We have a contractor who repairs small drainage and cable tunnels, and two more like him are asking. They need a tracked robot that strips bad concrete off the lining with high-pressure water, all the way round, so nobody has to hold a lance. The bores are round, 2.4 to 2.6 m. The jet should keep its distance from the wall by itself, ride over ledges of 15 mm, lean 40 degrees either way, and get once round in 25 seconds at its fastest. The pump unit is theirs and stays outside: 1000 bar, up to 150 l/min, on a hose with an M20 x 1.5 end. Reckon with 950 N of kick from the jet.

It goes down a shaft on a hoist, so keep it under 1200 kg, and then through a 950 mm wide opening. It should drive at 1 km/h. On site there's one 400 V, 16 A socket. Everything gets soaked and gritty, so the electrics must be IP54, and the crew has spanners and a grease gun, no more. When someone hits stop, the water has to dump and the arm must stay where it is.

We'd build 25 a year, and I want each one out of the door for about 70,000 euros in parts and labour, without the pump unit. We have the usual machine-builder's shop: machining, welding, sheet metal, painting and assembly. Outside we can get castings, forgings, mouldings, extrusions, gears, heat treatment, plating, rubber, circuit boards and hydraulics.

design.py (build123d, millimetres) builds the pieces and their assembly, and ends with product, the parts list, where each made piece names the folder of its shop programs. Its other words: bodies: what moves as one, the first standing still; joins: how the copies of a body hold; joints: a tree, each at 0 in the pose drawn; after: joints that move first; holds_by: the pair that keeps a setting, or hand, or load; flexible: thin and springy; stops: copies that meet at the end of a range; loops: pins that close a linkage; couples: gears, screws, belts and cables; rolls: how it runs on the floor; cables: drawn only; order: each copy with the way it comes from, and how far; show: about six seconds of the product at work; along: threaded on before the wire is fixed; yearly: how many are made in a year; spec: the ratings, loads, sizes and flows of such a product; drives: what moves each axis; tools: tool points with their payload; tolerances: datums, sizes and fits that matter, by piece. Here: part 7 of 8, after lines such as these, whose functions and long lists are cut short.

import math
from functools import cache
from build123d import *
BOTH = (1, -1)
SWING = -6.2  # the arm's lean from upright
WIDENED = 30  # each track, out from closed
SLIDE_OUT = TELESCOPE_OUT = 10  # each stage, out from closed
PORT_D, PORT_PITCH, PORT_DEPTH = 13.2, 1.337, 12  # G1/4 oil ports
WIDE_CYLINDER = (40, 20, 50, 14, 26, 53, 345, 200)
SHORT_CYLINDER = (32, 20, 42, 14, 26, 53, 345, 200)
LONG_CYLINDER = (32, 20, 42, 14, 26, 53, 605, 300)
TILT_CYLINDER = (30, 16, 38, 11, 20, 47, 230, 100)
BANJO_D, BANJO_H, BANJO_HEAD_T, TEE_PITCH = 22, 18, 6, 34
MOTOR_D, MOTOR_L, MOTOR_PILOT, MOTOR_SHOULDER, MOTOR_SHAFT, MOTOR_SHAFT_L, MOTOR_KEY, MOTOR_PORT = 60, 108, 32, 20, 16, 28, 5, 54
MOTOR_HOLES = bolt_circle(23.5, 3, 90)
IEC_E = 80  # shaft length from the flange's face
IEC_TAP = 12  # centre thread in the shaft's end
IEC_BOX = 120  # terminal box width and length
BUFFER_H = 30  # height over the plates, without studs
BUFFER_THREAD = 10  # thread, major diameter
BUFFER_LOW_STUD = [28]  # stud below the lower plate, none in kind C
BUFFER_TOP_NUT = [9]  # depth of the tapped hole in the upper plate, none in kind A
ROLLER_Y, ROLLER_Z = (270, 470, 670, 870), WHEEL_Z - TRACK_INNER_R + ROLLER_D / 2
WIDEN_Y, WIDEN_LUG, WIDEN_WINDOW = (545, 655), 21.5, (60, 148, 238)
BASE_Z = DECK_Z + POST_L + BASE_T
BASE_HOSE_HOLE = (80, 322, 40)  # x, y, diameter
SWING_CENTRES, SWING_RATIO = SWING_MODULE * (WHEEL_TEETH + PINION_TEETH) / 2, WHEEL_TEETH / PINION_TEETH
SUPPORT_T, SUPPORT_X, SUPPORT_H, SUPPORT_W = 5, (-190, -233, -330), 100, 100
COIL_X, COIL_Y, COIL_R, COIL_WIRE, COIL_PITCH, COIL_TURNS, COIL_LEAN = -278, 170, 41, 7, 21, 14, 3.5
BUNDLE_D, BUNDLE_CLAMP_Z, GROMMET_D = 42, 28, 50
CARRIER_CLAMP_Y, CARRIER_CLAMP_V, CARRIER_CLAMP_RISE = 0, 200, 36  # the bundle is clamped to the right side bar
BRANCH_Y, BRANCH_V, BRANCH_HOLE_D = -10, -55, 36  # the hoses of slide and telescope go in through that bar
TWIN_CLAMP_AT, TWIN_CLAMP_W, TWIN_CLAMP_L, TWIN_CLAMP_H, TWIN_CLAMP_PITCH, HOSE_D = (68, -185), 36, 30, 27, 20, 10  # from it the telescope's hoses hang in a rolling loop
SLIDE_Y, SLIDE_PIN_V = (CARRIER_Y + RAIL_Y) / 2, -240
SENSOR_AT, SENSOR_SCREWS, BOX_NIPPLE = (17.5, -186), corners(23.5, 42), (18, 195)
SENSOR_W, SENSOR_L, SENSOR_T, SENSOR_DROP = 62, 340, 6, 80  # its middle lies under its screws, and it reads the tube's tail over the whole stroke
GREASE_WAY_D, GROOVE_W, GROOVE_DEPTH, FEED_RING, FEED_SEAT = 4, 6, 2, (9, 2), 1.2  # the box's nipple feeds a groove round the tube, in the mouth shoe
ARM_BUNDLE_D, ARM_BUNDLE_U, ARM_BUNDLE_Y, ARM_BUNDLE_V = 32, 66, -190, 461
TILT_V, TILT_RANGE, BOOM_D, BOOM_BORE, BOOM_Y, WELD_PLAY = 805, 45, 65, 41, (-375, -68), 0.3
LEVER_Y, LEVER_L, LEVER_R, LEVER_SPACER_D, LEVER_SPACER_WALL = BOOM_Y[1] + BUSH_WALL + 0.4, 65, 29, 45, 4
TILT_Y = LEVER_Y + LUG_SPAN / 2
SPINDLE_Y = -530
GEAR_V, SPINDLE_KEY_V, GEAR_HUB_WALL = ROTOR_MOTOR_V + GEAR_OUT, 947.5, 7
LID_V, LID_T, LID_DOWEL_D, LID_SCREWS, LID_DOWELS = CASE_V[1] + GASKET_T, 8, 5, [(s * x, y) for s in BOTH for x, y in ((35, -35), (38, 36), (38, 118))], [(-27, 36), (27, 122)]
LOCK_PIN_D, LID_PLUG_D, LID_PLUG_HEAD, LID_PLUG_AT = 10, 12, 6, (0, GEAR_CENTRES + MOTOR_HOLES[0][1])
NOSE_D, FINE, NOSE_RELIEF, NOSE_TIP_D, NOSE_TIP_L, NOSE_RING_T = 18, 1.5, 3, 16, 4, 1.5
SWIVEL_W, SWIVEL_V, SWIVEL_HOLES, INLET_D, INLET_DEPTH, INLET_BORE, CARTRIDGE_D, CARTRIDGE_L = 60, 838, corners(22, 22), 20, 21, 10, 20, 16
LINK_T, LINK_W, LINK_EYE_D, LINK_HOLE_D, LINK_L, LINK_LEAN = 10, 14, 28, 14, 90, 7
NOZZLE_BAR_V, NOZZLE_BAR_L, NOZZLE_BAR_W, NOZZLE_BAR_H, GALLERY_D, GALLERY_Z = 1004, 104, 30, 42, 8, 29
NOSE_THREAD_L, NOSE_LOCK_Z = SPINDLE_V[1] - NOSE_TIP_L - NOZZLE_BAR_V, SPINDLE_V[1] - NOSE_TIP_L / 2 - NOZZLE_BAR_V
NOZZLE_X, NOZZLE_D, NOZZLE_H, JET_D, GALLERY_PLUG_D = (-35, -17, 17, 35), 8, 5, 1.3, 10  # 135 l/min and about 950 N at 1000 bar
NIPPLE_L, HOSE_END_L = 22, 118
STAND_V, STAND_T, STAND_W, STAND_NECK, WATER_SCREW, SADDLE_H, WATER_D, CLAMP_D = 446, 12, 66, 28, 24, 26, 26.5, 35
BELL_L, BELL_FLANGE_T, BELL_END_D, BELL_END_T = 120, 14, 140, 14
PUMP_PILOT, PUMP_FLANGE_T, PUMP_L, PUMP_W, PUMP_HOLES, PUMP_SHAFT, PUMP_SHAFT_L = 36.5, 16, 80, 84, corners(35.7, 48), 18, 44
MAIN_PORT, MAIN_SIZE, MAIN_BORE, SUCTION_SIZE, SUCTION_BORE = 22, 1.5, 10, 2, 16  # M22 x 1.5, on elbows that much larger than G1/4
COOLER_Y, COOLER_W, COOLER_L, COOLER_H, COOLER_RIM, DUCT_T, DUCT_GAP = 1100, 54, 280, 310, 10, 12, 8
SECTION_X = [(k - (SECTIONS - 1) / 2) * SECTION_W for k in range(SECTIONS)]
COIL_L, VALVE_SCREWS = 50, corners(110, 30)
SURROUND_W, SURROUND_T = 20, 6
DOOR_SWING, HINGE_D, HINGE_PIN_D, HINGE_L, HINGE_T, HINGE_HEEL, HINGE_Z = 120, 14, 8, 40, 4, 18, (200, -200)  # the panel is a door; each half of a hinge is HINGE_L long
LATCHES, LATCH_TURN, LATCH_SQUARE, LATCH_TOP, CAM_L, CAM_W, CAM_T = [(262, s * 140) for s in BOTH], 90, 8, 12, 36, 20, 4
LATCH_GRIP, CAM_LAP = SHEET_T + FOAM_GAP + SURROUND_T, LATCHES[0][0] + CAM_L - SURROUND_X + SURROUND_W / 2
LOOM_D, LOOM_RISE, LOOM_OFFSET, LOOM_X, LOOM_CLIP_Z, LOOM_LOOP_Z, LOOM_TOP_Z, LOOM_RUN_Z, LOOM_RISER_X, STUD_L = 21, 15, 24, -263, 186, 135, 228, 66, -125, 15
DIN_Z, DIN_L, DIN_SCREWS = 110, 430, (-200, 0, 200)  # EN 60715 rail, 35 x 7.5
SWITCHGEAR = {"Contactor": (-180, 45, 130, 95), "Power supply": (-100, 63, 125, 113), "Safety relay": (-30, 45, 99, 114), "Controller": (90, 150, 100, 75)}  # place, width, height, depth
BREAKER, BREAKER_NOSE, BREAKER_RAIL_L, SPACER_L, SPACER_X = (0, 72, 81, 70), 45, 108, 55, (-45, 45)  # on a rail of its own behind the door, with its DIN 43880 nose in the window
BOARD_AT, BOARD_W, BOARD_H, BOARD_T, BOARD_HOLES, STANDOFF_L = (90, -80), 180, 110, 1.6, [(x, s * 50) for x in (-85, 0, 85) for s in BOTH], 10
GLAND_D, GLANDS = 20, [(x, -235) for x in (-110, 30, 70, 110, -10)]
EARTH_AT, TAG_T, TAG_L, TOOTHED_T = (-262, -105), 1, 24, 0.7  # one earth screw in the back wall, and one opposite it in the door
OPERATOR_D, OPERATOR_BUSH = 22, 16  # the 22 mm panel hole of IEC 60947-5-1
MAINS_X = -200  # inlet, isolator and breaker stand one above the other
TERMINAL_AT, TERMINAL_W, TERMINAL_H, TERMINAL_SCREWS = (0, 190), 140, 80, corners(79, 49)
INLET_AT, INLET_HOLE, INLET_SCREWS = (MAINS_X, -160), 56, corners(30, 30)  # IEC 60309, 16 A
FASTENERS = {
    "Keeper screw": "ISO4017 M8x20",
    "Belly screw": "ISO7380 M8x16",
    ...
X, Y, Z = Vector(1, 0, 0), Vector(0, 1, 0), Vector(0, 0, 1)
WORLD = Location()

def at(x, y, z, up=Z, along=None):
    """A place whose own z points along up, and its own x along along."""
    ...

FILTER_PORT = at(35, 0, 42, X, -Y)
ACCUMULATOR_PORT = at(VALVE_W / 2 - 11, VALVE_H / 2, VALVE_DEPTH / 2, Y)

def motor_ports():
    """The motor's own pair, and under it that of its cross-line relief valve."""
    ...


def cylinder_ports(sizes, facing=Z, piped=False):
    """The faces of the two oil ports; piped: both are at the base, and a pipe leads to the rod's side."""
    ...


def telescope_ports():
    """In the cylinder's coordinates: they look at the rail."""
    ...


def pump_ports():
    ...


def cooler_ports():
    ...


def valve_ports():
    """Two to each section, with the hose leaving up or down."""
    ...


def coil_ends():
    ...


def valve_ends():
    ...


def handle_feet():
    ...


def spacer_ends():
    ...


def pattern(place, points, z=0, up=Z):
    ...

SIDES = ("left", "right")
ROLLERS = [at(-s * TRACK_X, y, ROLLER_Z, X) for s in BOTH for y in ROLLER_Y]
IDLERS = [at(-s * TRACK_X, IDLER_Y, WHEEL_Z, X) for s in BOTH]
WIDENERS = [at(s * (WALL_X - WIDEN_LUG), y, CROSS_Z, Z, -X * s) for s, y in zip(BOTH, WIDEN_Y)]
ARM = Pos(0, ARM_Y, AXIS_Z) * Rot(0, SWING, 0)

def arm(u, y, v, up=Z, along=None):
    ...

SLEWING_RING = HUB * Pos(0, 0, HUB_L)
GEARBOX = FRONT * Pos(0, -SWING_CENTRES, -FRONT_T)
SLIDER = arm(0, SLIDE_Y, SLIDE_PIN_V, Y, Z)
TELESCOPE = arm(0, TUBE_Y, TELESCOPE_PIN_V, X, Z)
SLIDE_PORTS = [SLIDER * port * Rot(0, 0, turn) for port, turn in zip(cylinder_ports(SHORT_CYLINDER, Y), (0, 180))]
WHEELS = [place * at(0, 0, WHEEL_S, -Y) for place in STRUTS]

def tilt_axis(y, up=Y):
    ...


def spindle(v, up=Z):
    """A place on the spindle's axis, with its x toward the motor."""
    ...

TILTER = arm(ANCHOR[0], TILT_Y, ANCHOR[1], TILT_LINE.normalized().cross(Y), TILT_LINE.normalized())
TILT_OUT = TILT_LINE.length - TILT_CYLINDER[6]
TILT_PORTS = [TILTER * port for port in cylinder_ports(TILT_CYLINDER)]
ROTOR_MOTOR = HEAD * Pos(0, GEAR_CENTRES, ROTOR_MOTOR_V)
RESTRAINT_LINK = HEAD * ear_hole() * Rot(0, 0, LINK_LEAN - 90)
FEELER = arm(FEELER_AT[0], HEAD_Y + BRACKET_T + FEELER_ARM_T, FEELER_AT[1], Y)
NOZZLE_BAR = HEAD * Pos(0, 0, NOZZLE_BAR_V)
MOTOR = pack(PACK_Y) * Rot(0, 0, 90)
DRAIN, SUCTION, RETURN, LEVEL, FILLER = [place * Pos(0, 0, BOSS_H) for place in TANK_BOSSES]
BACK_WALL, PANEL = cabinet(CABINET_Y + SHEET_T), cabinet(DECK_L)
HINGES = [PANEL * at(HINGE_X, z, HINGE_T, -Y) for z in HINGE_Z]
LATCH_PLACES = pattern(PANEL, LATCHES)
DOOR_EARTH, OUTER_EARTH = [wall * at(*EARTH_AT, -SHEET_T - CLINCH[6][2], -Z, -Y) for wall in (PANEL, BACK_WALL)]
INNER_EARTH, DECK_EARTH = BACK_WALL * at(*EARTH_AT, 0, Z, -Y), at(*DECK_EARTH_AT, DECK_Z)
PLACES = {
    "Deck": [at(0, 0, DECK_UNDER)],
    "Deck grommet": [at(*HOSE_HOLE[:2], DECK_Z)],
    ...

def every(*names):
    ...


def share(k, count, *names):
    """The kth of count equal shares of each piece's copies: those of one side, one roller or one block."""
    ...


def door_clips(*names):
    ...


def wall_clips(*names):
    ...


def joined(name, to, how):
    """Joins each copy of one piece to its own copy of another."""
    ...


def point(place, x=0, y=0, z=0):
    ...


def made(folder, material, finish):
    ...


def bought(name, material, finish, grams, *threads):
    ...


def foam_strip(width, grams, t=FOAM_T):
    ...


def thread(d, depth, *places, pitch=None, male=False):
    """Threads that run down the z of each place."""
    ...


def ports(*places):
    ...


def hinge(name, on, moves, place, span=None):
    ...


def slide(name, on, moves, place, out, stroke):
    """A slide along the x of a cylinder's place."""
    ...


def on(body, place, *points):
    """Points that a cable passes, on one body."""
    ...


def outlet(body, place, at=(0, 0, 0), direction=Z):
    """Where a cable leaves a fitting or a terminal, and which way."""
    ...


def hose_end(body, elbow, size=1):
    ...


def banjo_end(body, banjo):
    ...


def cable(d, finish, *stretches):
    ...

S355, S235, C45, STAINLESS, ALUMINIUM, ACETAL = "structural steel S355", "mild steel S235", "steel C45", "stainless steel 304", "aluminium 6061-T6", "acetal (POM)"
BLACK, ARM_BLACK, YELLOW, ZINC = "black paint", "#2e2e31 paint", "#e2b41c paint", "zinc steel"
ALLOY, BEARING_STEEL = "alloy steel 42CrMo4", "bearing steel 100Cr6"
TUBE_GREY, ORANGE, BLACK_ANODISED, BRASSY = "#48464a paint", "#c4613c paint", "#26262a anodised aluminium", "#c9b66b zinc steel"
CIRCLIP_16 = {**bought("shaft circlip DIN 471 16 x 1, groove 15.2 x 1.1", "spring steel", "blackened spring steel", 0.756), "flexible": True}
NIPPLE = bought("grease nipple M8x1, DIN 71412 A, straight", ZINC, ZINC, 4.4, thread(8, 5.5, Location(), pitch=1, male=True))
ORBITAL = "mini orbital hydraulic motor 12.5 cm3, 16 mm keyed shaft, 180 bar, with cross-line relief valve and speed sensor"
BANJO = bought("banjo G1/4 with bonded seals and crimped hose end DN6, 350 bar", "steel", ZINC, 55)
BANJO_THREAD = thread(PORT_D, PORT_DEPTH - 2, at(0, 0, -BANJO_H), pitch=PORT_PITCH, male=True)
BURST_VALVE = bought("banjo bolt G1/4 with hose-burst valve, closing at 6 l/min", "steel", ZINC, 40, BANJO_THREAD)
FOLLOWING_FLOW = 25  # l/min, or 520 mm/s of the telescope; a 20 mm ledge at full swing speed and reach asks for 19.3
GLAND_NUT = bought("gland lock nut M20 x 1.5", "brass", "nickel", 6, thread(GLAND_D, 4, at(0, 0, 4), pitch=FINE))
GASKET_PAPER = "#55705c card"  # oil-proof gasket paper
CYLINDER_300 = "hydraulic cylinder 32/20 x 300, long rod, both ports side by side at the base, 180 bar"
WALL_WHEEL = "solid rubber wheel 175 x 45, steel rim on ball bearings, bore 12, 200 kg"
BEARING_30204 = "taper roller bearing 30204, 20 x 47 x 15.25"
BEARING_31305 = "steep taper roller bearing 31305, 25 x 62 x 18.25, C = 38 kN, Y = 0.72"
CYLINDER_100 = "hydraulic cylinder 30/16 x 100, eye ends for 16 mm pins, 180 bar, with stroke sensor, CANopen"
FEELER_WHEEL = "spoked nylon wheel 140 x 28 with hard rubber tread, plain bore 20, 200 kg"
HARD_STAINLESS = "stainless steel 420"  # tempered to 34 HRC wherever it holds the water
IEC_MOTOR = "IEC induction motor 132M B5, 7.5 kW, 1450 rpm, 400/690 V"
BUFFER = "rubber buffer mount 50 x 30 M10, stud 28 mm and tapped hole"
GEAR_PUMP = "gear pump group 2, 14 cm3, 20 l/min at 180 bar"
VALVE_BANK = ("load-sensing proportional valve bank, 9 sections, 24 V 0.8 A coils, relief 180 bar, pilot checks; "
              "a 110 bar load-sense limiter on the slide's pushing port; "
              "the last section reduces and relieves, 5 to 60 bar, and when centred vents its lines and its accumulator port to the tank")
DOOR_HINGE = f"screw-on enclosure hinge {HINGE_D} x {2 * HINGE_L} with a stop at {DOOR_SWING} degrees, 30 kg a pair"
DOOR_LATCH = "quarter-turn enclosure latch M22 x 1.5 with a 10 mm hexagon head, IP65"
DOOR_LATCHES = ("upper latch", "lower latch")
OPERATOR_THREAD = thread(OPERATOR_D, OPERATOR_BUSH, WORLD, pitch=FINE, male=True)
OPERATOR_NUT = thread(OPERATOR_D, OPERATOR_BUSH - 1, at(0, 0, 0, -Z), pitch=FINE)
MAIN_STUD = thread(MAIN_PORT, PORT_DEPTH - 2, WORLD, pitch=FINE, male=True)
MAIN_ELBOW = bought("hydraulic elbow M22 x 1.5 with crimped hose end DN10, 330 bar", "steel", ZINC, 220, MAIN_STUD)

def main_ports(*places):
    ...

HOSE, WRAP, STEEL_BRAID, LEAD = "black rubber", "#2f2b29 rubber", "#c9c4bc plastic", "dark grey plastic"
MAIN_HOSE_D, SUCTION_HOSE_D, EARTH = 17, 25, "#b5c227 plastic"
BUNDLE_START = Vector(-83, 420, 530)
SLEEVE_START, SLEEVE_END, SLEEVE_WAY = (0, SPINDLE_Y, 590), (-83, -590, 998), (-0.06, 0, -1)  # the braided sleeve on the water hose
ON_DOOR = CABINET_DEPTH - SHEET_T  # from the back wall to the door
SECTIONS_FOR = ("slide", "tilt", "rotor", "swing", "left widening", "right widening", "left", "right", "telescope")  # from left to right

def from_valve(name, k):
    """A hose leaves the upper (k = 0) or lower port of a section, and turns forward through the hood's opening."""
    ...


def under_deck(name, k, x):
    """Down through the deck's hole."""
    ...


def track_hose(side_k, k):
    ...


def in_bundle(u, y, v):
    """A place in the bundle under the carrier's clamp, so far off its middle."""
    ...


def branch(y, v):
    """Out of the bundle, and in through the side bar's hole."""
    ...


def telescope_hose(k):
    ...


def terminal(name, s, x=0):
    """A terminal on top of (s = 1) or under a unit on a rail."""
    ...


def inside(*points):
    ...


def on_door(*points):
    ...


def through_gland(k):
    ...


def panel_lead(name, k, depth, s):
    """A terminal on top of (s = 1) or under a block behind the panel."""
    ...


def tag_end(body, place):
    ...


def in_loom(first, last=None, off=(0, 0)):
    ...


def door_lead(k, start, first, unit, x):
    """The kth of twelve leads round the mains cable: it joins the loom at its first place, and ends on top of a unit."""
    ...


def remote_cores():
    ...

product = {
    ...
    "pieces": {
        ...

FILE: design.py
        "Slide circlip": CIRCLIP_16,
        "Rail": made("rail", S355, ARM_BLACK),
        "Rail lug": made("slide_lug", S355, ARM_BLACK),
        "Box": made("box", S235, ARM_BLACK),
        "Box floor": made("box_floor", S355, ARM_BLACK),
        "Stroke sensor": bought("flat inductive stroke sensor 24 V, 320 mm range, CANopen, IP67", "aluminium", "aluminium", 320, thread(6, SENSOR_T, *pattern(WORLD, SENSOR_SCREWS))),
        "Box nipple": NIPPLE,
        "Rail nipple": NIPPLE,
        "Clevis base": made("clevis_base", S355, ARM_BLACK),
        "Clevis lug": made("clevis_lug", S355, ARM_BLACK),
        "Clevis pin": made("cylinder_pin", ALLOY, ZINC),
        "Clevis circlip": CIRCLIP_16,
        "Mouth shoe": made("mouth_shoe", ACETAL, "black plastic"),
        "Feed ring": {"bought": "ORING {}x{}".format(*FEED_RING)},
        "Wiper lip": made("wiper_lip", "rubber NBR", "black rubber"),
        "Wiper": made("wiper", S355, ARM_BLACK),
        "Telescope barrel": bought(CYLINDER_300, "steel", BLACK, 2300, ports(*telescope_ports())),
        "Telescope rod": bought(CYLINDER_300, "steel, hard chromed", "chrome", 1600),
        "Telescope banjo": BANJO,
        "Telescope burst valve": bought(f"banjo bolt G1/4 with hose-burst valve, closing at {FOLLOWING_FLOW} l/min", "steel", ZINC, 40, BANJO_THREAD),
        "Inner tube": made("inner_tube", S355, "chrome"),
        "Nut bar": made("nut_bar", S355, "chrome"),
        "Plug": made("plug", S355, "chrome"),
        "Rod pin": {"bought": "ISO2338 16x55"},
        "Tail shoe": made("tail_shoe", ACETAL, "black plastic"),
        "Tail shoe sleeve": bought("steel spacer sleeve 8.4 x 12 x 12", "steel", ZINC, 5.4),
        "Extension": made("extension", S355, TUBE_GREY),
        "Extension cap": made("extension_cap", S355, TUBE_GREY),
        "Arm lug": made("arm_lug", S355, TUBE_GREY),
        "Arm clamp": bought("rubber-lined pipe clamp 32, M8 boss", ZINC, ZINC, 70, thread(8, 13, at(0, 0, 0, -Z))),
        "Gusset": made("gusset", S355, "#5b5755 paint"),
        "Strut": made("strut", S355, ORANGE),
        "Strut cap": made("strut_cap", S355, ORANGE),
        "Insert nut": made("insert_nut", S355, ARM_BLACK),
        "Insert": made("insert", S355, ARM_BLACK),
        "Fork disc": made("fork_disc", S355, ARM_BLACK),
        "Fork cheek": made("fork_cheek", S355, ZINC),
        "Wheel tyre": bought(WALL_WHEEL, "rubber", "#262628 rubber", 740),
        "Wheel rim": bought(WALL_WHEEL, "steel", "#c4c4c2 paint", 480),
        "Wheel sleeve": bought(WALL_WHEEL, STAINLESS, "stainless steel", 50),
        "Boom": made("boom", S355, TUBE_GREY),
        "Boom bush": bought("flanged composite bush 40 x 44 x 26, flange 53", "mild steel strip with sintered bronze and PTFE lining", "tin-plated steel", 61.74),
        "Tilt anchor": made("tilt_anchor", ALLOY, TUBE_GREY),
        "Anchor circlip": CIRCLIP_16,
        "Tilt barrel": bought(CYLINDER_100, "steel", BLACK, 1000, ports(*cylinder_ports(TILT_CYLINDER))),
        "Tilt rod": bought(CYLINDER_100, "steel, hard chromed", "chrome", 440),
        "Tilt banjo": BANJO,
        "Tilt burst valve": BURST_VALVE,
        "Tilt shaft": made("tilt_shaft", ALLOY, ZINC),
        "Tilt lever": made("tilt_lever", S355, ZINC),
        "Lever spacer": made("lever_spacer", STAINLESS, "stainless steel"),
        "Lever pin": made("cylinder_pin", ALLOY, ZINC),
        "Lever circlip": CIRCLIP_16,
        "End washer": made("end_washer", STAINLESS, "stainless steel"),
        "Head plate": made("head_plate", S355, TUBE_GREY),
        "Feeler bracket": made("feeler_bracket", STAINLESS, "stainless steel"),
        "Feeler arm": made("feeler_arm", STAINLESS, "stainless steel"),
        "Stop block": made("stop_block", STAINLESS, "stainless steel"),
        "Feeler axle": made("feeler_axle", STAINLESS, "stainless steel"),
        "Feeler tyre": bought(FEELER_WHEEL, "rubber", "#303034 rubber", 190),
        "Feeler centre": bought(FEELER_WHEEL, "PA6", "#b4b4b2 plastic", 150),
        "Gear case": made("gear_case", ALUMINIUM, BLACK_ANODISED),
        "Rotor motor": bought(ORBITAL, "cast iron", "dark grey paint", 2000, thread(6, 14, *pattern(WORLD, MOTOR_HOLES)), ports(*motor_ports())),
        "Rotor motor shaft": bought(ORBITAL, "steel", "steel", 140, thread(6, 14, at(0, 0, MOTOR_SHAFT_L))),
        "Port nipple": bought("hydraulic extension nipple G1/4, 400 bar", "steel", BRASSY, 35, ports(at(0, 0, NIPPLE_L)), thread(PORT_D, PORT_DEPTH - 2, WORLD, pitch=PORT_PITCH, male=True)),
        "Rotor elbow": bought("elbow and run tee G1/4 with swivel studs and crimped hose end DN6, 400 bar", "steel", BRASSY, 130, thread(PORT_D, PORT_DEPTH - 2, WORLD, Pos(TEE_PITCH, 0), pitch=PORT_PITCH, male=True)),
        "Motor gear": made("motor_gear", ALLOY, "steel"),
        "Gear washer": bought("washer 6.6 x 22 x 2, ISO 7094", "steel", ZINC, 5.4),
        "Spindle": {**made("spindle", HARD_STAINLESS, "stainless steel"), "threads": thread(NOSE_D, NOSE_THREAD_L, at(0, 0, NOZZLE_BAR_V + NOSE_THREAD_L), pitch=FINE, male=True)},
        "Spindle key": bought("parallel key DIN6885 A 8 x 7 x 18, steel C45", C45, "bright steel", 7.1),
        "Spindle gear": made("spindle_gear", ALLOY, "steel"),
        "Spindle bearing cup": bought(BEARING_30204, BEARING_STEEL, "ground steel", 40),
        "Spindle bearing cone": bought(BEARING_30204, BEARING_STEEL, "ground steel", 80),
        "Thrust bearing cup": bought(BEARING_31305, BEARING_STEEL, "ground steel", 100),
        "Thrust bearing cone": bought(BEARING_31305, BEARING_STEEL, "ground steel", 160),
        "Spindle shim": bought("shim ring 37 x 47 x 0.5, steel, DIN 988", "steel", "bright steel", 2.6),
        "Tail seal": bought("rotary shaft seal 12 x 22 x 7, type AS, nbr", "rubber", "black rubber", 4.1),
        "Lid dowel": {"bought": "ISO2338 5x12"},
        "Case gasket": made("case_gasket", "card", GASKET_PAPER),
        "Case lid": made("case_lid", STAINLESS, "stainless steel"),
        "Lid plug": bought("taper plug M12 x 1.5 with hexagon head", "brass", "brass", 15, thread(LID_PLUG_D, LID_T, WORLD, pitch=FINE, male=True)),
        "Neck": made("neck", STAINLESS, "stainless steel"),
        "Neck seal": bought("rotary shaft seal 25 x 35 x 7, type AS, nbr", "rubber", "black rubber", 7),
        "Neck nipple": NIPPLE,
        "Flinger": bought("axial face seal with flinger 25 x 40 x 4, NBR", "rubber NBR", "black rubber", 7),
        "Seal cartridge": bought("high-pressure swivel seal cartridge 12 x 20 x 16, 1500 bar", "phosphor bronze", "bronze", 24),
        "Swivel block": made("swivel_block", HARD_STAINLESS, "stainless steel"),
        "Restraint link": made("restraint_link", STAINLESS, "stainless steel"),
        "Water hose end": bought("swaged water hose end DN13, M20 x 1.5 with sealing edge, 1500 bar", STAINLESS, "#b9ab8c stainless steel", 260, thread(INLET_D, INLET_DEPTH - 1, WORLD, pitch=FINE, male=True)),
        "Hose stay": made("hose_stay", S355, TUBE_GREY),
        "Hose stand": made("hose_stand", S355, TUBE_GREY),
        "Hose liner": bought("slit rubber clamp insert 26 x 35", "rubber EPDM", "black rubber", 10),
        "Hose saddle": made("hose_saddle", S355, TUBE_GREY),
        "Shroud floor": made("shroud_floor", S355, BLACK),
        "Shroud wall": made("shroud_wall", S355, BLACK),
        "Skirt": made("skirt", "rubber EPDM", "black rubber"),
        "Nozzle bar": {**made("nozzle_bar", HARD_STAINLESS, "stainless steel"), "threads": thread(NOSE_D, NOSE_THREAD_L + 2, at(0, 0, 0, -Z), pitch=FINE)},
        "Nose ring": bought("copper sealing ring 12 x 16 x 1.5, DIN 7603 A", "copper", "copper", 1.2),
        "Nozzle": bought("ceramic jet nozzle 1.3 mm in a stainless holder, M8 x 1 with sealing edge, 1500 bar", STAINLESS, "stainless steel", 6, thread(NOZZLE_D, NOZZLE_D, WORLD, pitch=1, male=True)),
        "Gallery plug": bought("high-pressure plug M10 x 1 with sealing edge, 1500 bar", STAINLESS, "stainless steel", 7, thread(GALLERY_PLUG_D, GALLERY_PLUG_D, WORLD, pitch=1, male=True)),
        "Buffer foot": bought(BUFFER, ZINC, ZINC, 54.5, thread(BUFFER_THREAD, BUFFER_LOW_STUD[0], WORLD, male=True)),
        "Buffer rubber": {**bought(BUFFER, "rubber, 55 shore a", "black", 55.0), "flexible": True},
        "Buffer head": bought(BUFFER, ZINC, ZINC, 42.4, thread(BUFFER_THREAD, BUFFER_TOP_NUT[0], at(0, 0, BUFFER_H))),
        "Stand foot": made("stand_foot", S355, BLACK),
        "Stand plate": made("stand_plate", S355, BLACK),
        "Stand rib": made("stand_rib", S355, BLACK),
        "Motor": bought(IEC_MOTOR, "aluminium", "grey paint", 40480),
        "Motor cowl": bought(IEC_MOTOR, "mild steel", BLACK, 1380),
        "Motor shaft": bought(IEC_MOTOR, C45, "steel", 4140, thread(IEC_TAP, 2 * IEC_TAP, at(0, 0, IEC_E))),
        "Coupling": bought("jaw coupling size 38 with spider, bores 38 and 18, keyed", "cast iron", "blackened steel", 2100),
        "Bell housing": bought("bell housing IEC 132 to pump group 2", "aluminium", "aluminium", 3000, thread(8, 24, *pattern(WORLD, PUMP_HOLES, BELL_L))),
        "Pump": bought(GEAR_PUMP, "cast iron", BLACK, 3500, main_ports(*pump_ports())),
        "Pump shaft": bought(GEAR_PUMP, "steel", "steel", 290),
        "Valve bracket": made("valve_bracket", S235, BLACK),
        "Valve bank": bought(VALVE_BANK, "cast iron", "#55555a paint", 18500, ports(*valve_ports(), ACCUMULATOR_PORT), main_ports(*valve_ends()), thread(8, 14, *pattern(WORLD, VALVE_SCREWS, 0, -Z)), thread(3, 8, *coil_ends())),
        "Valve plug": bought("valve plug EN 175301-803 with captive screw M3", "PA6", "#e4e2dc plastic", 20, thread(3, 6, WORLD, male=True)),
        "Valve banjo": BANJO,
        "Banjo bolt": bought("banjo bolt G1/4", "steel", ZINC, 35, BANJO_THREAD),
        "Lock valve": bought("leak-free 2/2 solenoid seat valve in a banjo bolt G1/4, shut both ways without current, 25 l/min, 24 V 0.8 A", "steel", "dark grey paint", 290, BANJO_THREAD),
        "Accumulator": bought("diaphragm accumulator 0.16 l, 210 bar, G1/4", "steel", BLACK, 1000, thread(PORT_D, PORT_DEPTH - 2, WORLD, pitch=PORT_PITCH, male=True)),
        "Cooler": bought("oil cooler 0.14 kW/K with fan 24 V 80 W", "aluminium", BLACK, 7500, main_ports(*cooler_ports())),
        "Cooler duct": foam_strip(COOLER_RIM, 20, DUCT_T),
        "Tank leg": made("tank_leg", S355, BLACK),
        "Tank runner": made("tank_runner", S355, BLACK),
        "Tank trough": made("tank_trough", S235, BLACK),
        "Tank front": made("tank_front", S235, BLACK),
        "Tank back": made("tank_back", S235, BLACK),
        "Tank lid": made("tank_lid", S235, BLACK),
        "Tank boss": made("tank_boss", S355, BLACK),
        "Tank ring": made("tank_ring", S355, BLACK),
        "Strainer": bought("suction strainer 125 um, 25 l/min, M22 x 1.5", STAINLESS, "stainless steel", 140, MAIN_STUD),
        "Tank gasket": made("tank_gasket", "card", GASKET_PAPER),
        "Tank cover": made("tank_cover", S235, BLACK),
        "Drain valve": bought("oil drain valve M22 x 1.5 with cap, opened by its drain hose", "brass", "brass", 110, MAIN_STUD),
        "Return filter": bought("spin-on return filter 10 um, 40 l/min, with clogging indicator", "steel", "white paint", 1100, MAIN_STUD, main_ports(FILTER_PORT)),
        "Level switch": bought("oil level and temperature switch 24 V, M22 x 1.5", "brass", "brass", 190, MAIN_STUD),
        "Breather": bought("filler cap with breather, M22 x 1.5", "PA6", "black plastic", 35, MAIN_STUD),
        "Suction cock": bought("angle ball valve M22 x 1.5 with crimped hose end DN16", "steel", ZINC, 450, MAIN_STUD),
        "Suction elbow": bought("suction elbow M22 x 1.5 with crimped hose end DN16", "steel", ZINC, 380, MAIN_STUD),
        "Pump elbow": MAIN_ELBOW,
        "Valve end elbow": MAIN_ELBOW,
        "Cooler elbow": MAIN_ELBOW,
        "Filter elbow": MAIN_ELBOW,
        "Hood left": made("hood_left", S235, YELLOW),
        "Hood right": made("hood_right", S235, YELLOW),
        "Hood top": made("hood_top", S235, YELLOW),
        "Hatch nut": {"bought": "CLINCH M6"},
        "Hatch": made("hatch", S235, YELLOW),
        "Hood handle": bought("bow handle 120 x 45, M6", "aluminium", BLACK_ANODISED, 55, thread(6, 12, *pattern(WORLD, handle_feet(), 0, -Z))),
        "Cleat": made("cleat", S355, YELLOW),
        "Cabinet": made("cabinet", S235, YELLOW),
        "Cabinet floor": made("cabinet_floor", S235, YELLOW),
        "Cabinet roof": made("cabinet_roof", S235, YELLOW),
        "Panel frame": made("panel_frame", S355, YELLOW),
        "Panel gasket": foam_strip(SURROUND_W, 18),
        "Rail nut": {"bought": "CLINCH M5"},
        "Wall nut": {"bought": "CLINCH M6"},
        "Flange nut": {"bought": "CLINCH M5"},
        "Panel earth nut": {"bought": "CLINCH M6"},
        "Hinge nut": {"bought": "CLINCH M5"},
        "Loom stud": {"bought": f"STUD M6x{STUD_L}"},
        "Loom clip": bought(f"rubber-lined P-clip {LOOM_D}, for M6", ZINC, ZINC, 14),
        "Mounting rail": bought(f"mounting rail EN 60715, 35 x 7.5, {DIN_L} long", ZINC, ZINC, 150),
        "Contactor": bought("motor starter 7.5 kW: contactor with 24 V coil, electronic overload relay 12 to 18 A with remote reset, phase monitor", "PA6", "dark grey plastic", 650),
        "Power supply": bought("rail power supply 230 V to 24 V 15 A, fused, short-circuit proof", "aluminium", "aluminium", 1000),
        "Safety relay": bought("two-channel safety relay 24 V, 10 A contacts", "PA6", "yellow plastic", 280),
        "Controller": bought("PLC 24 V: 20 PWM outputs, 4 relay outputs, 16 inputs, CAN", "PC", "grey plastic", 550),
        "Board standoff": {"bought": f"STANDOFF M3x{STANDOFF_L}"},
        "Valve board": made("valve_board", "FR4", "green plastic"),
        "Earth tag": bought("crimp ring terminal M6, 4 to 6 mm2", "copper", "tin-plated steel", 3),
        "Earth washer": bought("toothed lock washer 6.4, DIN 6798 A", "spring steel", ZINC, 0.3),
        "Deck earth tag": bought("crimp ring terminal M8, 4 to 6 mm2", "copper", "tin-plated steel", 4),
        "Deck earth washer": bought("toothed lock washer 8.4, DIN 6798 A", "spring steel", ZINC, 0.6),
        "Gland": bought("nickel-plated gland M20 x 1.5 with strain relief, IP68", "brass", "nickel", 35, thread(GLAND_D, 9, WORLD, pitch=FINE, male=True)),
        "Gland nut": GLAND_NUT,
        "Transformer": bought("control transformer 200 to 480 V / 230 V, 500 VA, fused", "steel", "dark grey paint", 8200),
        "Panel": made("panel", S235, YELLOW),
        "Hinge post": bought(DOOR_HINGE, "steel", ZINC, 100),
        "Hinge leaf": bought(DOOR_HINGE, "steel", ZINC, 85),
        "Latch body": bought(DOOR_LATCH, "zinc alloy", "chrome", 35, thread(OPERATOR_D, LATCH_GRIP - 0.1, WORLD, pitch=FINE, male=True)),
        "Latch spindle": bought(DOOR_LATCH, "zinc alloy", "chrome", 18, thread(6, 11, at(0, 0, 0.2 - LATCH_GRIP - CAM_T, -Z))),
        "Latch nut": bought("thin nut M22 x 1.5", "steel", ZINC, 10, thread(OPERATOR_D, 5, at(0, 0, 5), pitch=FINE)),
        "Latch cam": bought(f"flat cam {CAM_L} with lead-in ramps, for an {LATCH_SQUARE} mm square", "steel", ZINC, 28),
        "Rail spacer": bought(f"hexagon spacer M5 x {SPACER_L}, tapped at both ends", "steel", ZINC, 20, thread(5, 12, *spacer_ends())),
        "Breaker rail": bought(f"mounting rail EN 60715, 35 x 7.5, {BREAKER_RAIL_L} long", ZINC, ZINC, 38),
        "Earth leakage breaker": bought("four-pole residual current breaker 400 V 25 A, 30 mA", "PA6", "grey plastic", 400),
        "Stop button": bought("emergency stop head, red mushroom 40, latching", "PA6", "#c4201c plastic", 30, OPERATOR_THREAD),
        "Reset button": bought("reset button head, blue", "PA6", "#2456b0 plastic", 16, OPERATOR_THREAD),
        "Start button": bought("start button head, green", "PA6", "#2a8a3c plastic", 16, OPERATOR_THREAD),
        "Contact block": bought("two-pole contact block with fixing nut, 24 V 3 A", "PA6", "black plastic", 40, OPERATOR_NUT),
        "Isolator handle": bought("lockable isolator handle", "PA6", "#c4201c plastic", 35, OPERATOR_THREAD),
        "Isolator": bought("three-pole isolator 400 V 25 A with fuses 16 A and fixing nut", "PA6", "grey plastic", 140, OPERATOR_NUT),
        "Speed knob": bought("sealed knob head for a 22 mm panel hole", "PA6", "black plastic", 18, OPERATOR_THREAD),
        "Speed potentiometer": bought("setpoint potentiometer 10k with fixing nut", "PA6", "black plastic", 30, OPERATOR_NUT),
        "Pump socket": bought("seven-pole panel socket with cap, IP67, for a 22 mm hole", "PA6", "black plastic", 18, OPERATOR_THREAD),
        "Pump socket block": bought("terminal block of the panel socket, with fixing nut", "PA6", "black plastic", 30, OPERATOR_NUT),
        "Terminal": bought("operator terminal 24 V 5 W, IP65", "PC", "dark grey plastic", 450),
        "Mains inlet": bought("panel inlet IEC 60309, 400 V 16 A, 3P+N+PE", "PA6", "#c4201c plastic", 140),
        "Breaker window": bought("hinged window for six modules, IP65", "PC", "grey plastic", 90),
        "Remote box": bought("remote control box 24 V with four levers, two-channel stop button and magnet feet", "PA6", "#d9781e plastic", 1200),
        "Eye bolt": bought("lashing eye M10", ZINC, ZINC, 110, thread(10, 17, WORLD, male=True)),
        **{name: {"bought": size, "finish": "blackened steel" if name == "Liner peg" else ZINC} for name, size in FASTENERS.items()},
    },
    "bodies": {
        "frame": ["Deck-1"],
        **{f"{name} frame": share(k, 2, "Inner plate", "Outer plate", "Top plate", "Skid", "Bulkhead", "Drive guard", "Slide beam", "Side frame lug", "Track", "Travel drive", "Drive screw", "Drive elbow",
                                  "Roller axle", "Roller bearing inner ring", "Roller spacer", "Roller bolt", "Idler axle", "Idler bearing inner ring", "Idler spacer", "Slipper", "Idler screw", "Yoke web", "Yoke leg",
                                  "Recoil spring", "Recoil nut", "Tension cylinder", "Tension valve", "Tension nipple", "Tension piston", "Piston seal", "Widening rod")
           + share(2 * k + 1, 4, "Widening pin", "Widening circlip") for k, name in enumerate(SIDES)},
        **{f"{name} sprocket": share(k, 2, "Travel drive hub", "Sprocket", "Sprocket screw") for k, name in enumerate(SIDES)},
        **{f"{name} idler": share(k, 2, "Idler", "Idler bearing outer ring", "Idler seal") for k, name in enumerate(SIDES)},
        **{f"roller {k + 1}": share(k, len(ROLLERS), "Roller", "Roller bearing outer ring", "Roller seal") for k in range(len(ROLLERS))},
        "swing pinion": every("Swing pinion"),
        "carrier": every("Slewing bearing inner ring", "Hub", "Hub dowel", "Magnet holder", "Encoder magnet", "Carrier", "Carrier screw", "Side bar", "Carrier lug", "Guide block", "Guide liner", "Guide screw", "Liner peg",
                         "Carrier clamp", "Carrier clamp screw", "Twin clamp", "Twin clamp screw", "Slide barrel", "Slide banjo", "Slide burst valve") + share(0, 2, "Slide pin", "Slide circlip"),
        "slide": every("Slide rod", "Rail", "Rail lug", "Box", "Box floor", "Stroke sensor", "Sensor screw", "Box nipple", "Rail nipple", "Clevis base", "Clevis lug", "Clevis bolt", "Clevis pin", "Clevis circlip",
                       "Mouth shoe", "Feed ring", "Mouth shoe screw", "Wiper lip", "Wiper", "Wiper screw", "Telescope barrel", "Telescope banjo", "Telescope burst valve") + share(1, 2, "Slide pin", "Slide circlip"),
        "telescope": every("Telescope rod", "Inner tube", "Nut bar", "Plug", "Rod pin", "Tail shoe", "Tail shoe sleeve", "Tail shoe screw", "Extension", "Extension cap", "Extension bolt",
                           "Arm lug", "Arm clamp", "Arm clamp screw", "Gusset", "Gusset bolt", "Gusset nut", "Strut", "Strut cap", "Draw bolt", "Insert nut", "Insert", "Fork disc", "Fork cheek", "Fork bolt", "Fork nut",
                           "Wheel sleeve", "Wheel bolt", "Wheel nut", "Boom", "Boom bush", "Tilt anchor", "Anchor circlip"),
        **{f"{name} wheel": share(k, 2, "Wheel tyre", "Wheel rim") for k, name in enumerate(SIDES)},
        "tilt barrel": every("Tilt barrel", "Tilt banjo", "Tilt burst valve"),
        "tilt rod": every("Tilt rod"),
        "head": every("Tilt shaft", "Tilt lever", "Lever spacer", "Lever pin", "Lever circlip", "End washer", "End bolt", "Head plate", "Head plate bolt", "Feeler bracket", "Case screw", "Feeler arm", "Feeler bolt",
                      "Stop block", "Stop nut", "Stop screw", "Feeler axle", "Feeler axle bolt", "Feeler nut", "Hose stay", "Hose stand", "Hose liner", "Hose saddle", "Saddle screw",
                      "Gear case", "Spindle shim", "Tail seal", "Rotor motor", "Rotor motor screw", "Port nipple", "Rotor elbow", "Spindle bearing cup", "Thrust bearing cup", "Lid dowel", "Case gasket", "Case lid", "Lid screw", "Lid plug",
                      "Neck", "Neck seal", "Neck nipple", "Seal cartridge", "Swivel block", "Restraint link", "Restraint screw", "Swivel screw", "Water hose end", "Shroud floor", "Shroud wall", "Shroud screw", "Skirt"),
        "feeler wheel": every("Feeler tyre", "Feeler centre"),
        "rotor": every("Spindle", "Spindle key", "Spindle gear", "Spindle bearing cone", "Thrust bearing cone", "Flinger", "Nozzle bar", "Nose ring", "Nose lock screw", "Nozzle", "Gallery plug"),
        "rotor pinion": every("Rotor motor shaft", "Motor gear", "Gear washer", "Gear screw"),
        "pump shaft": every("Motor shaft", "Coupling", "Pump shaft"),
        "door": every("Panel", "Flange nut", "Panel earth nut", "Hinge leaf", "Latch body", "Latch nut", "Rail spacer", "Breaker rail", "Earth leakage breaker", "Spacer screw", "Stop button", "Reset button", "Start button",
                      "Contact block", "Isolator handle", "Isolator", "Speed knob", "Speed potentiometer", "Pump socket", "Pump socket block", "Terminal", "Mains inlet", "Breaker window", "Flange screw", "Remote box")
        + share(0, 2, "Hinge nut", "Hinge screw", "Earth tag", "Earth nut") + door_clips("Loom stud", "Loom clip", "Loom clip nut") + ["Earth screw-2", "Earth washer-1", every("Gland")[-1], every("Gland nut")[-1]],
        **{name: share(k, 2, "Latch spindle", "Latch cam", "Latch screw") for k, name in enumerate(DOOR_LATCHES)},
    },
    "joins": [
        # MAG fillet welds
        *joined("Frame wall", "Deck", "weld"), *joined("Tail brace", "Deck", "weld"), *joined("Lifting ring", "Deck", "weld"), *[[piece, wall, "weld"] for piece in every("Sleeve", "Cross bar") for wall in every("Frame wall")],
        *[[lug, f"Frame wall-{2 - k}", "weld"] for k in (0, 1) for lug in share(k, 2, "Wall lug")],
        *[join for name in ("Top plate", "Bulkhead", "Drive guard", "Slide beam", "Side frame lug") for join in joined(name, "Inner plate", "weld")],
        *joined("Top plate", "Outer plate", "weld"), *joined("Bulkhead", "Outer plate", "weld"), *joined("Skid", "Top plate", "weld"), *joined("Yoke leg", "Yoke web", "weld"),
        # Press fits
        ["Deck grommet-1", "Deck-1", "press"],
        *[join for name in ("Roller", "Idler") for join in joined(f"{name} bearing outer ring", name, "press") + joined(f"{name} seal", name, "press") + joined(f"{name} bearing inner ring", f"{name} axle", "press")],

        ["Front plate-1", "Base plate-1", "weld"], ["Housing shell-1", "Base plate-1", "weld"], ["Housing shell-1", "Front plate-1", "weld"], *joined("Housing tab", "Housing shell", "weld"),
        ["Hose coil-1", "Hose support-1", "weld"], ["Hose grommet-1", "Hose support-1", "press"], ["Hub seal-1", "Gear cover-1", "press"], ["Magnet holder-1", "Hub-1", "glue"], ["Encoder magnet-1", "Magnet holder-1", "glue"],
        *joined("Hub dowel", "Hub", "press"), *joined("Gear cover dowel", "Front plate", "press"), ["Base grommet-1", "Base plate-1", "press"], ["Housing gasket-1", "Housing shell-1", "glue"],
        *joined("Side bar", "Carrier", "weld"), *joined("Carrier lug", "Carrier", "weld"), *joined("Rail lug", "Rail", "weld"), ["Box-1", "Rail-1", "weld"], ["Box floor-1", "Box-1", "weld"], ["Box floor-1", "Rail-1", "weld"],
        *joined("Clevis lug", "Clevis base", "weld"), ["Plug-1", "Inner tube-1", "weld"], *joined("Nut bar", "Inner tube", "weld"), ["Rod pin-1", "Plug-1", "press"], ["Extension cap-1", "Extension-1", "weld"], ["Arm lug-1", "Extension-1", "weld"],
        *joined("Strut", "Gusset", "weld"), *joined("Strut cap", "Strut", "weld"), *joined("Insert nut", "Insert", "weld"), *joined("Insert", "Fork disc", "weld"),
        ["Boom-1", "Extension-1", "weld"], ["Tilt anchor-1", "Extension-1", "weld"], *joined("Boom bush", "Boom", "press"), ["Neck-1", "Case lid-1", "weld"], ["Shroud wall-1", "Shroud floor-1", "weld"],
        ["Skirt-1", "Shroud wall-1", "glue"], ["Neck seal-1", "Neck-1", "press"], ["Tail seal-1", "Gear case-1", "press"], *joined("Lid dowel", "Gear case", "press"),
        *[[ring, "Spindle-1", "press"] for ring in every("Spindle bearing cone", "Thrust bearing cone", "Flinger")], ["Stop block-1", "Feeler bracket-1", "weld"],
        ["Hose stay-1", "Head plate-1", "weld"], ["Hose stand-1", "Hose stay-1", "weld"],
        ["Stand plate-1", "Stand foot-1", "weld"], *joined("Stand rib", "Stand foot", "weld"), *joined("Stand rib", "Stand plate", "weld"),
        ["Coupling-1", "Motor shaft-1", "press"],  # its hub is pushed on over the key and held by its own set screw
        *[join for name in ("Tank front", "Tank back", "Tank lid", "Tank runner") for join in joined(name, "Tank trough", "weld")], *[[end, "Tank lid-1", "weld"] for end in every("Tank front", "Tank back")],
        *[[port, wall, "weld"] for port, wall in zip(every("Tank boss", "Tank ring"), every("Tank trough", "Tank front", "Tank front", "Tank front", "Tank lid", "Tank trough"))],
        *joined("Hatch nut", "Hood right", "press"), ["Cooler duct-1", "Cooler-1", "glue"], ["Hood left-1", "Hood right-1", "weld"], ["Hood left-1", "Hood top-1", "weld"], ["Hood right-1", "Hood top-1", "weld"],
        *[[cleat, wall, "weld"] for k, wall in enumerate(every("Hood right", "Hood left")) for cleat in share(k, 2, "Cleat")],
        *[join for name in ("Cabinet floor", "Cabinet roof", "Panel frame") for join in joined(name, "Cabinet", "weld")], ["Panel gasket-1", "Panel frame-1", "glue"],
        *[join for name in ("Board standoff", "Rail nut", "Wall nut") for join in joined(name, "Cabinet", "press")], *joined("Flange nut", "Panel", "press"), ["Panel earth nut-1", "Panel-1", "press"],
        *[[copy, "Panel-1", "press"] for copy in share(0, 2, "Hinge nut") + door_clips("Loom stud")], *[[copy, "Cabinet-1", "press"] for copy in share(1, 2, "Hinge nut") + wall_clips("Loom stud")],
        *[[f"{name}-1", "Mounting rail-1", "snap"] for name in SWITCHGEAR], ["Remote box-1", "Panel-1", "magnet"],
    ],
    "joints": [
        *[slide(f"{name} widening", "frame", f"{name} frame", place, WIDENED, WIDE_CYLINDER[7]) for name, place in zip(SIDES, WIDENERS)],
        *[hinge(f"{name} track", f"{name} frame", f"{name} sprocket", place) for name, place in zip(SIDES, PLACES["Track"])],
        *[hinge(f"{name} idler", f"{name} frame", f"{name} idler", place) for name, place in zip(SIDES, IDLERS)],
        *[hinge(f"roller {k + 1}", f"{SIDES[k // len(ROLLER_Y)]} frame", f"roller {k + 1}", place) for k, place in enumerate(ROLLERS)],
        hinge("swing", "frame", "carrier", SLEWING_RING, [-180 - SWING, 180 - SWING]),  # a whole turn in a round bore; on a flat floor the head meets the ground sooner
        hinge("swing pinion", "frame", "swing pinion", GEARBOX),
        slide("slide", "carrier", "slide", SLIDER, SLIDE_OUT, SHORT_CYLINDER[7]),
        slide("telescope", "slide", "telescope", TELESCOPE, TELESCOPE_OUT, LONG_CYLINDER[7]),
        *[hinge(f"{name} wheel", "telescope", f"{name} wheel", place) for name, place in zip(SIDES, WHEELS)],
        hinge("tilt", "telescope", "head", tilt_axis(BOOM_Y[0]), [-TILT_RANGE, TILT_RANGE]),
        hinge("tilt anchor", "telescope", "tilt barrel", TILTER * Rot(-90, 0, 0), [-5, 5]),
        slide("tilt cylinder", "tilt barrel", "tilt rod", TILTER, TILT_OUT, TILT_CYLINDER[7]),
        hinge("feeler wheel", "head", "feeler wheel", FEELER),
        hinge("rotor", "head", "rotor", spindle(GEAR_V)),
        hinge("rotor pinion", "head", "rotor pinion", ROTOR_MOTOR),
        hinge("pump", "frame", "pump shaft", MOTOR),
        {**hinge("door", "frame", "door", HINGES[0], [0, DOOR_SWING]), "holds_by": "hand", "after": {name: LATCH_TURN for name in DOOR_LATCHES}},
        *[{**hinge(name, "door", name, place, [0, LATCH_TURN]), "holds_by": "hand"} for name, place in zip(DOOR_LATCHES, LATCH_PLACES)],
    ],
    "stops": [
        *[{"joint": f"{name} widening", "at": end, "between": share(k, 2, "Widening rod", "Widening barrel")} for k, name in enumerate(SIDES) for end in (-WIDENED, WIDE_CYLINDER[7] - WIDENED)],
        *[{"joint": "slide", "at": end, "between": ["Slide rod-1", "Slide barrel-1"]} for end in (-SLIDE_OUT, SHORT_CYLINDER[7] - SLIDE_OUT)],
        *[{"joint": "telescope", "at": end, "between": ["Telescope rod-1", "Telescope barrel-1"]} for end in (-TELESCOPE_OUT, LONG_CYLINDER[7] - TELESCOPE_OUT)],
        {"joint": "door", "at": 0, "between": ["Panel-1", "Cabinet-1"]}, {"joint": "door", "at": DOOR_SWING, "between": ["Hinge leaf-1", "Cabinet-1"]},
        *[{"joint": name, "at": end, "between": share(k, 2, "Latch spindle", "Latch body")} for k, name in enumerate(DOOR_LATCHES) for end in (0, LATCH_TURN)],
    ],
    "loops": [
        {"between": ["tilt rod", "head"], "at": point(arm(-LEVER_L, TILT_Y, TILT_V)), "axis": [0, 1, 0]},
    ],
    "couples": [
        *[{"follows": f"{name} idler", "drive": f"{name} track", "between": share(k, 2, "Idler", "Sprocket"), "belt": f"Track-{k + 1}"} for k, name in enumerate(SIDES)],
        {"follows": "swing pinion", "drive": "swing", "ratio": SWING_RATIO, "between": ["Swing pinion-1", "Hub-1"]},
        {"follows": "rotor pinion", "drive": "rotor", "ratio": -1, "between": ["Motor gear-1", "Spindle gear-1"]},
    ],
    "drives": [
        *[{"joint": f"{name} track", "by": share(k, 2, "Travel drive", "Travel drive hub"), "rated": 600, "peak": 700, "speed": 185, "brake": True} for k, name in enumerate(SIDES)],
        *[{"joint": f"{name} widening", "by": share(k, 2, "Widening barrel", "Widening rod"), "rated": 16900, "peak": 22600, "speed": 20} for k, name in enumerate(SIDES)],  # pulling and pushing at 180 bar
        {"joint": "swing", "by": ["Swing gearbox-1", "Swing pinion-1"], "rated": 2100, "peak": 2950, "speed": 18, "brake": True},  # 52 and 73 N m at 120 and 170 bar, 44.8 to 1, a tenth lost; 4.3 l/min
        {"joint": "slide", "by": ["Slide barrel-1", "Slide rod-1"], "rated": 8000, "peak": 8800, "speed": 50},  # pulling at 165 and 180 bar, pushing at 100 and 110; it is set to the bore, and stays
        {"joint": "telescope", "by": ["Telescope barrel-1", "Telescope rod-1"], "rated": 4800, "peak": 8800, "speed": 50},  # pushing at 60 bar, pulling at 180
        {"joint": "tilt", "by": ["Tilt barrel-1", "Tilt rod-1"], "rated": 295, "peak": 380, "speed": 30},  # pulling at 140 and 180 bar, where the lever stands worst
        {"joint": "rotor", "by": ["Rotor motor-1", "Rotor motor shaft-1"], "rated": 25, "peak": 30, "speed": 6000},  # at 150 and 180 bar; 13.5 l/min, which leaves 6.5 for swing and tilt
        {"joint": "pump", "by": ["Motor-1", "Motor shaft-1"], "rated": 49, "peak": 110, "speed": 8700},
    ],
    "tools": [
        {"on": "Nozzle bar-1", "at": point(NOZZLE_BAR, z=NOZZLE_BAR_H + NOZZLE_H), "payload_kg": 97},
    ],
    # Supply rails
    #   400 V 3~ 16 A: inlet, isolator with fuses, 30 mA breaker, motor starter, motor (14 A with the pump at its relief) and control transformer (1 A)
    #   Earth: inlet to the screw in the door; from there a strap to the screw in the cabinet, and on to the deck and a core of the motor's cable
    #   230 V 2 A: control transformer to power supply
    #   24 V 15 A: power supply to controller, terminal, safety relay, sensors (0.5 A) and cooler fan (3.3 A)
    #   24 V 10 A, switched: safety relay to the starter's coil, the two lock valves (1.6 A) and the valve board, which drives 18 coils of 0.8 A, one in each section at a time
    # Inputs of the controller: swing encoder and the stroke sensors of slide, telescope and tilt (CAN), track and rotor pulses, oil level, knobs, start button,
    #   remote box, and the state of safety relay and overload relay
    # Relay outputs of the controller: starter's coil, water release at the pump socket and lock valves, each in series with a contact of the safety relay; overload reset
    # Stop: the buttons on the panel, on the remote box and, through the pump socket, on the pump unit are wired to the safety relay, in series in both its channels;
    #   motor and valves drop, the spools centre, the lock valves shut, and the water release opens, so that the pump unit dumps its pressure
    #   The controller's outputs drop with the relay: Reset starts nothing, and motor and water wait for Start
    #   The controller opens the water release if the rotor stalls, and the starter too if the oil is low or hot
    # Oil: tank, strainer, cock, pump, valve bank, cooler, filter, tank. The bank spills what is not used at 10 bar over the highest load.
    #   The slide's section limits its pushing port to 110 bar, so that it pushes no harder than it pulls
    #   Each widening cylinder has its own section and pilot checks. The telescope follows the wall: its section has no check, lets oil in and out at the
    #   set pressure, and has the accumulator on its line. From swing and tilt the controller sets that pressure so that the wheels bear 1 to 2 kN
    #   The lock valves in its two lines are open only while it is driven or follows; shut, they hold the arm and cut the accumulator off, which the centred spool vents
    # Water: from the pump unit, which stands apart, through the blue hose, swivel block and spindle to four nozzles
    # Hoses and leads that run together are one bundle, and a loom's branches end on its trunk
    "cables": [
        # Water hose, and its braided restraint; under the clamp it hangs free, and runs off to the pump unit
        cable(22, "#4f9bb4 rubber", outlet("head", PLACES["Water hose end"][0], (0, 0, HOSE_END_L)), outlet("head", ARM, SLEEVE_START)),
        cable(WATER_D, "#a9a69c plastic", *[outlet("head", ARM, p, -Z) for p in (SLEEVE_START, (0, SPINDLE_Y, STAND_V - 4))], outlet("frame", WORLD, SLEEVE_END, -Vector(SLEEVE_WAY))),
        cable(22, "#4f9bb4 rubber", outlet("frame", WORLD, SLEEVE_END, SLEEVE_WAY), on("frame", WORLD, (-94, -590, 753), (-99, -590, 556), (-101, -590, 320))),
        cable(26, "#8e9394 plastic", on("frame", WORLD, (-101, -590, 320), (-101, -590, 288))),
        *[cable(7, "#a9a69c plastic", outlet("head", RESTRAINT_LINK, (LINK_L + 3, 0, LINK_T / 2), Z * s), on("head", ARM, (u, SPINDLE_Y - s * 24, 735), (-23, SPINDLE_Y - s * 4, 683))) for s, u in zip(BOTH, (-48, -22))],
        cable(14, "#a9a69c plastic", on("head", ARM, (-24, SPINDLE_Y, 690), (-16, SPINDLE_Y, 625), (-5, SPINDLE_Y, 575))),
        # The wrapped bundle of eight hoses and the sensor leads
        cable(BUNDLE_D, WRAP, on("frame", WORLD, BUNDLE_START, (-191, 300, 586)), *[outlet("frame", WORLD, (COIL_X, COIL_Y, z)) for z in (BASE_Z + 10, BASE_Z + SUPPORT_H)],
              on("frame", PLACES["Hose coil"][0], (0, 0, 160), (0, 0, 300)), on("frame", WORLD, (-350, 250, 1160), (-410, 360, 1085), (-395, 250, 1015), (-360, 60, 1085), (-272, 15, 1200), (-203, 0, 1347), (-92, -10, 1426)),
              on("carrier", ARM, (70, 40, 332)), *[in_bundle(0, 0, v) for v in (CARRIER_CLAMP_V + 15, CARRIER_CLAMP_V - 15)], on("carrier", ARM, (176, 0, 25))),
        # Its loop from the carrier's clamp to the arm's is 1150 long, for the 1050 that both strokes need
        cable(ARM_BUNDLE_D, WRAP, in_bundle(0, 0, 40), on("carrier", ARM, (217, -64, -117), (230, -269, -77), (238, -408, 20)), on("slide", ARM, (185, -416, 170)), on("telescope", ARM, (108, -207, 327)),
              *[outlet("telescope", ARM, (ARM_BUNDLE_U, ARM_BUNDLE_Y, ARM_BUNDLE_V + v)) for v in (-12, 12)], on("telescope", ARM, (32, -200, 630))),
        *[cable(HOSE_D, HOSE, from_valve(name, k), on("frame", WORLD, *[(SECTION_X[n] * 0.5 - 35, 470, 420)][:k], BUNDLE_START + Vector(9 * n - 13, 0, 6 - 12 * k))) for n, name in enumerate(SECTIONS_FOR[:3]) for k in (0, 1)],
        *[cable(HOSE_D, HOSE, from_valve("telescope", k), on("frame", WORLD, (75, 440, 560 - 190 * k), (-10, 425, 560 - 110 * k), BUNDLE_START + Vector(14, 0, 6 - 12 * k))) for k in (0, 1)],
        *[cable(9, STEEL_BRAID, on("carrier", ARM, (168 + 11 * k, -24, 186), (168 + 11 * k, -24, 116))) for k in (0, 1)],
        # Hoses on the arm
        *[cable(HOSE_D, HOSE, branch(-6, -s * 6), outlet("carrier", ARM, (79, SLIDE_Y, BRANCH_V - s * 6), -X), banjo_end("carrier", port)) for s, port in zip(BOTH, SLIDE_PORTS)],
        *[telescope_hose(k) for k in (0, 1)],
        *[cable(12, STEEL_BRAID, on("telescope", ARM, (26 + s * 6, -205, 630), (10 + s * 14, -290, 665)), on("head", ARM, (s * 44, -375, 705)), hose_end("head", PLACES["Rotor elbow"][k] * Pos(TEE_PITCH, 0, 0))) for k, s in enumerate(BOTH)],
        cable(24, WRAP, on("telescope", ARM, (28, -196, 630), (-6, -182, 698), (-72, -163, 747), (-137, -130, 792))),
        *[cable(HOSE_D, HOSE, on("telescope", ARM, (28, -196, 630), (-10, -180, 700 + 10 * k), (-75, -165, 738 + 12 * k), (-140 + 6 * k, -130, 785 + 14 * k), *loop), banjo_end("tilt barrel", TILT_PORTS[k]))
          for k, loop in enumerate(([(-160, -72, 785), (-145, -47, 725), (-100, -45, 660)], [(-135, -72, 815), (-102, -47, 775)]))],
        # Hoses to the swing drive and the undercarriage
        *[cable(HOSE_D, HOSE, from_valve("swing", k), on("frame", WORLD, (15 + 10 * k, 410, 540 - 150 * k), (68 + 6 * k, 335 + 14 * k, 590 - 60 * k)),
                outlet("frame", WORLD, (BASE_HOSE_HOLE[0], BASE_HOSE_HOLE[1] + 14 * k - 7, BASE_Z)), hose_end("frame", PLACES["Swing elbow"][k])) for k in (0, 1)],
        *[track_hose(side_k, k) for side_k in (0, 1) for k in (0, 1)],
        *[cable(HOSE_D, HOSE, under_deck(f"{SIDES[side_k]} widening", k, 15 * side_k - 30), on("frame", WORLD, (-25 + 10 * side_k, y - 45, 250 - 11 * k)), hose_end("frame", PLACES["Widening elbow"][2 * side_k + k])) for side_k, y in enumerate(WIDEN_Y) for k in (0, 1)],
        # Power pack
        cable(SUCTION_HOSE_D, HOSE, hose_end("frame", SUCTION, SUCTION_SIZE), on("frame", WORLD, (28, 658.5, 656)), hose_end("frame", PLACES["Suction elbow"][0], SUCTION_SIZE)),
        cable(MAIN_HOSE_D, HOSE, hose_end("frame", PLACES["Pump elbow"][0], MAIN_SIZE), on("frame", WORLD, (-110, 630, 610)), hose_end("frame", PLACES["Valve end elbow"][1], MAIN_SIZE)),
        cable(MAIN_HOSE_D, HOSE, hose_end("frame", PLACES["Valve end elbow"][0], MAIN_SIZE), on("frame", WORLD, (143, 650, 335), (150, 715, 355), (175, 790, 345), (195, 885, 322)), hose_end("frame", PLACES["Cooler elbow"][1], MAIN_SIZE)),
        cable(MAIN_HOSE_D, HOSE, hose_end("frame", PLACES["Cooler elbow"][0], MAIN_SIZE), on("frame", WORLD, (196, 884, 628), (172, 770, 614), (140, 684, 616), (132, 634, 674)), hose_end("frame", PLACES["Filter elbow"][0], MAIN_SIZE)),
        # Mains
        cable(12, LEAD, outlet("door", PLACES["Mains inlet"][0], (0, 0, -28), -Z), outlet("door", BACK_WALL, (MAINS_X, INLET_AT[1] + 38, ON_DOOR - 63), Y), panel_lead("Isolator", 0, 62, -1)),
        cable(12, LEAD, panel_lead("Isolator", 0, 62, 1), terminal("Earth leakage breaker", -1)),
        cable(12, LEAD, terminal("Earth leakage breaker", 1), outlet("door", BACK_WALL, (MAINS_X + 9, 192, ON_DOOR - LOOM_RISE), Y), in_loom(5, -2), outlet("frame", BACK_WALL, (-222, 242, 40), (0.87, 0, 0.5)), terminal("Contactor", 1)),
        cable(5, EARTH, outlet("door", PLACES["Mains inlet"][0], (-16, 0, -28), -Z), on_door((-212, -142, 108), (-202, -114, 128)), tag_end("door", PLACES["Earth tag"][1])),
        cable(5, EARTH, tag_end("door", DOOR_EARTH), outlet("door", BACK_WALL, (EARTH_AT[0], -175, 150), -Y), outlet("frame", BACK_WALL, (EARTH_AT[0], -245, 78), -Z), outlet("frame", BACK_WALL, (EARTH_AT[0], -175, 6), Y), tag_end("frame", INNER_EARTH)),
        cable(5, EARTH, tag_end("frame", OUTER_EARTH), inside((EARTH_AT[0] - 3, -235, -14)), tag_end("frame", DECK_EARTH)),
        cable(12, LEAD, terminal("Contactor", -1), inside((-205, -60, 45), (-196, -150, 45)), through_gland(0), on("frame", WORLD, (90, 1290, 330), (-170, 1200, 330), (-225, 1110, 420), (-215, 1040, 560), (-185, 1000, 612)), outlet("frame", MOTOR, (IEC_BOX / 2 + 3, 154, -137), X)),
        cable(6, LEAD, terminal("Contactor", 1, 14), inside((-152, 200, 60), (-144, 180, 60), (-144, 150, 60), (-144, 40, 60)), outlet("frame", PLACES["Transformer"][0], (-20, 45, 66), Y)),
        cable(6, LEAD, outlet("frame", PLACES["Transformer"][0], (20, 45, 66), Y), terminal("Power supply", -1)),
        # 24 V and signals
        *[cable(5, LEAD, terminal(a, 1, xa), inside(((SWITCHGEAR[a][0] + xa + SWITCHGEAR[b][0] + xb) / 2, z, depth)), terminal(b, 1, xb)) for a, xa, b, xb, z, depth in (
            ("Power supply", 0, "Safety relay", -20, 192, 78), ("Power supply", 10, "Controller", -60, 205, 95), ("Safety relay", 20, "Controller", -70, 182, 60),
            ("Contactor", -10, "Safety relay", -15, 215, 90), ("Contactor", -18, "Controller", -50, 235, 95))],
        door_lead(0, panel_lead("Contact block", 0, 45, -1) + on_door((198, 95, 135)), 0, "Safety relay", -10),  # stop button
        door_lead(1, remote_cores(), 0, "Safety relay", -3),  # the remote box's stop button
        door_lead(2, panel_lead("Pump socket block", 0, 34, 1), 0, "Safety relay", 4),  # the pump unit's stop button, and the water release
        door_lead(3, panel_lead("Contact block", 1, 45, -1), 0, "Safety relay", 11),  # reset
        door_lead(4, panel_lead("Contact block", 2, 45, -1) + on_door((205, 60, 132)), 0, "Controller", -40),  # start
        door_lead(5, panel_lead("Pump socket block", 0, 34, 1), 0, "Controller", -30),  # the water release
        door_lead(6, remote_cores(), 0, "Controller", -20),  # the remote box's levers
        door_lead(7, outlet("door", PLACES["Terminal"][0], (-TERMINAL_W / 2, 20, -20), -X), 4, "Controller", -10),
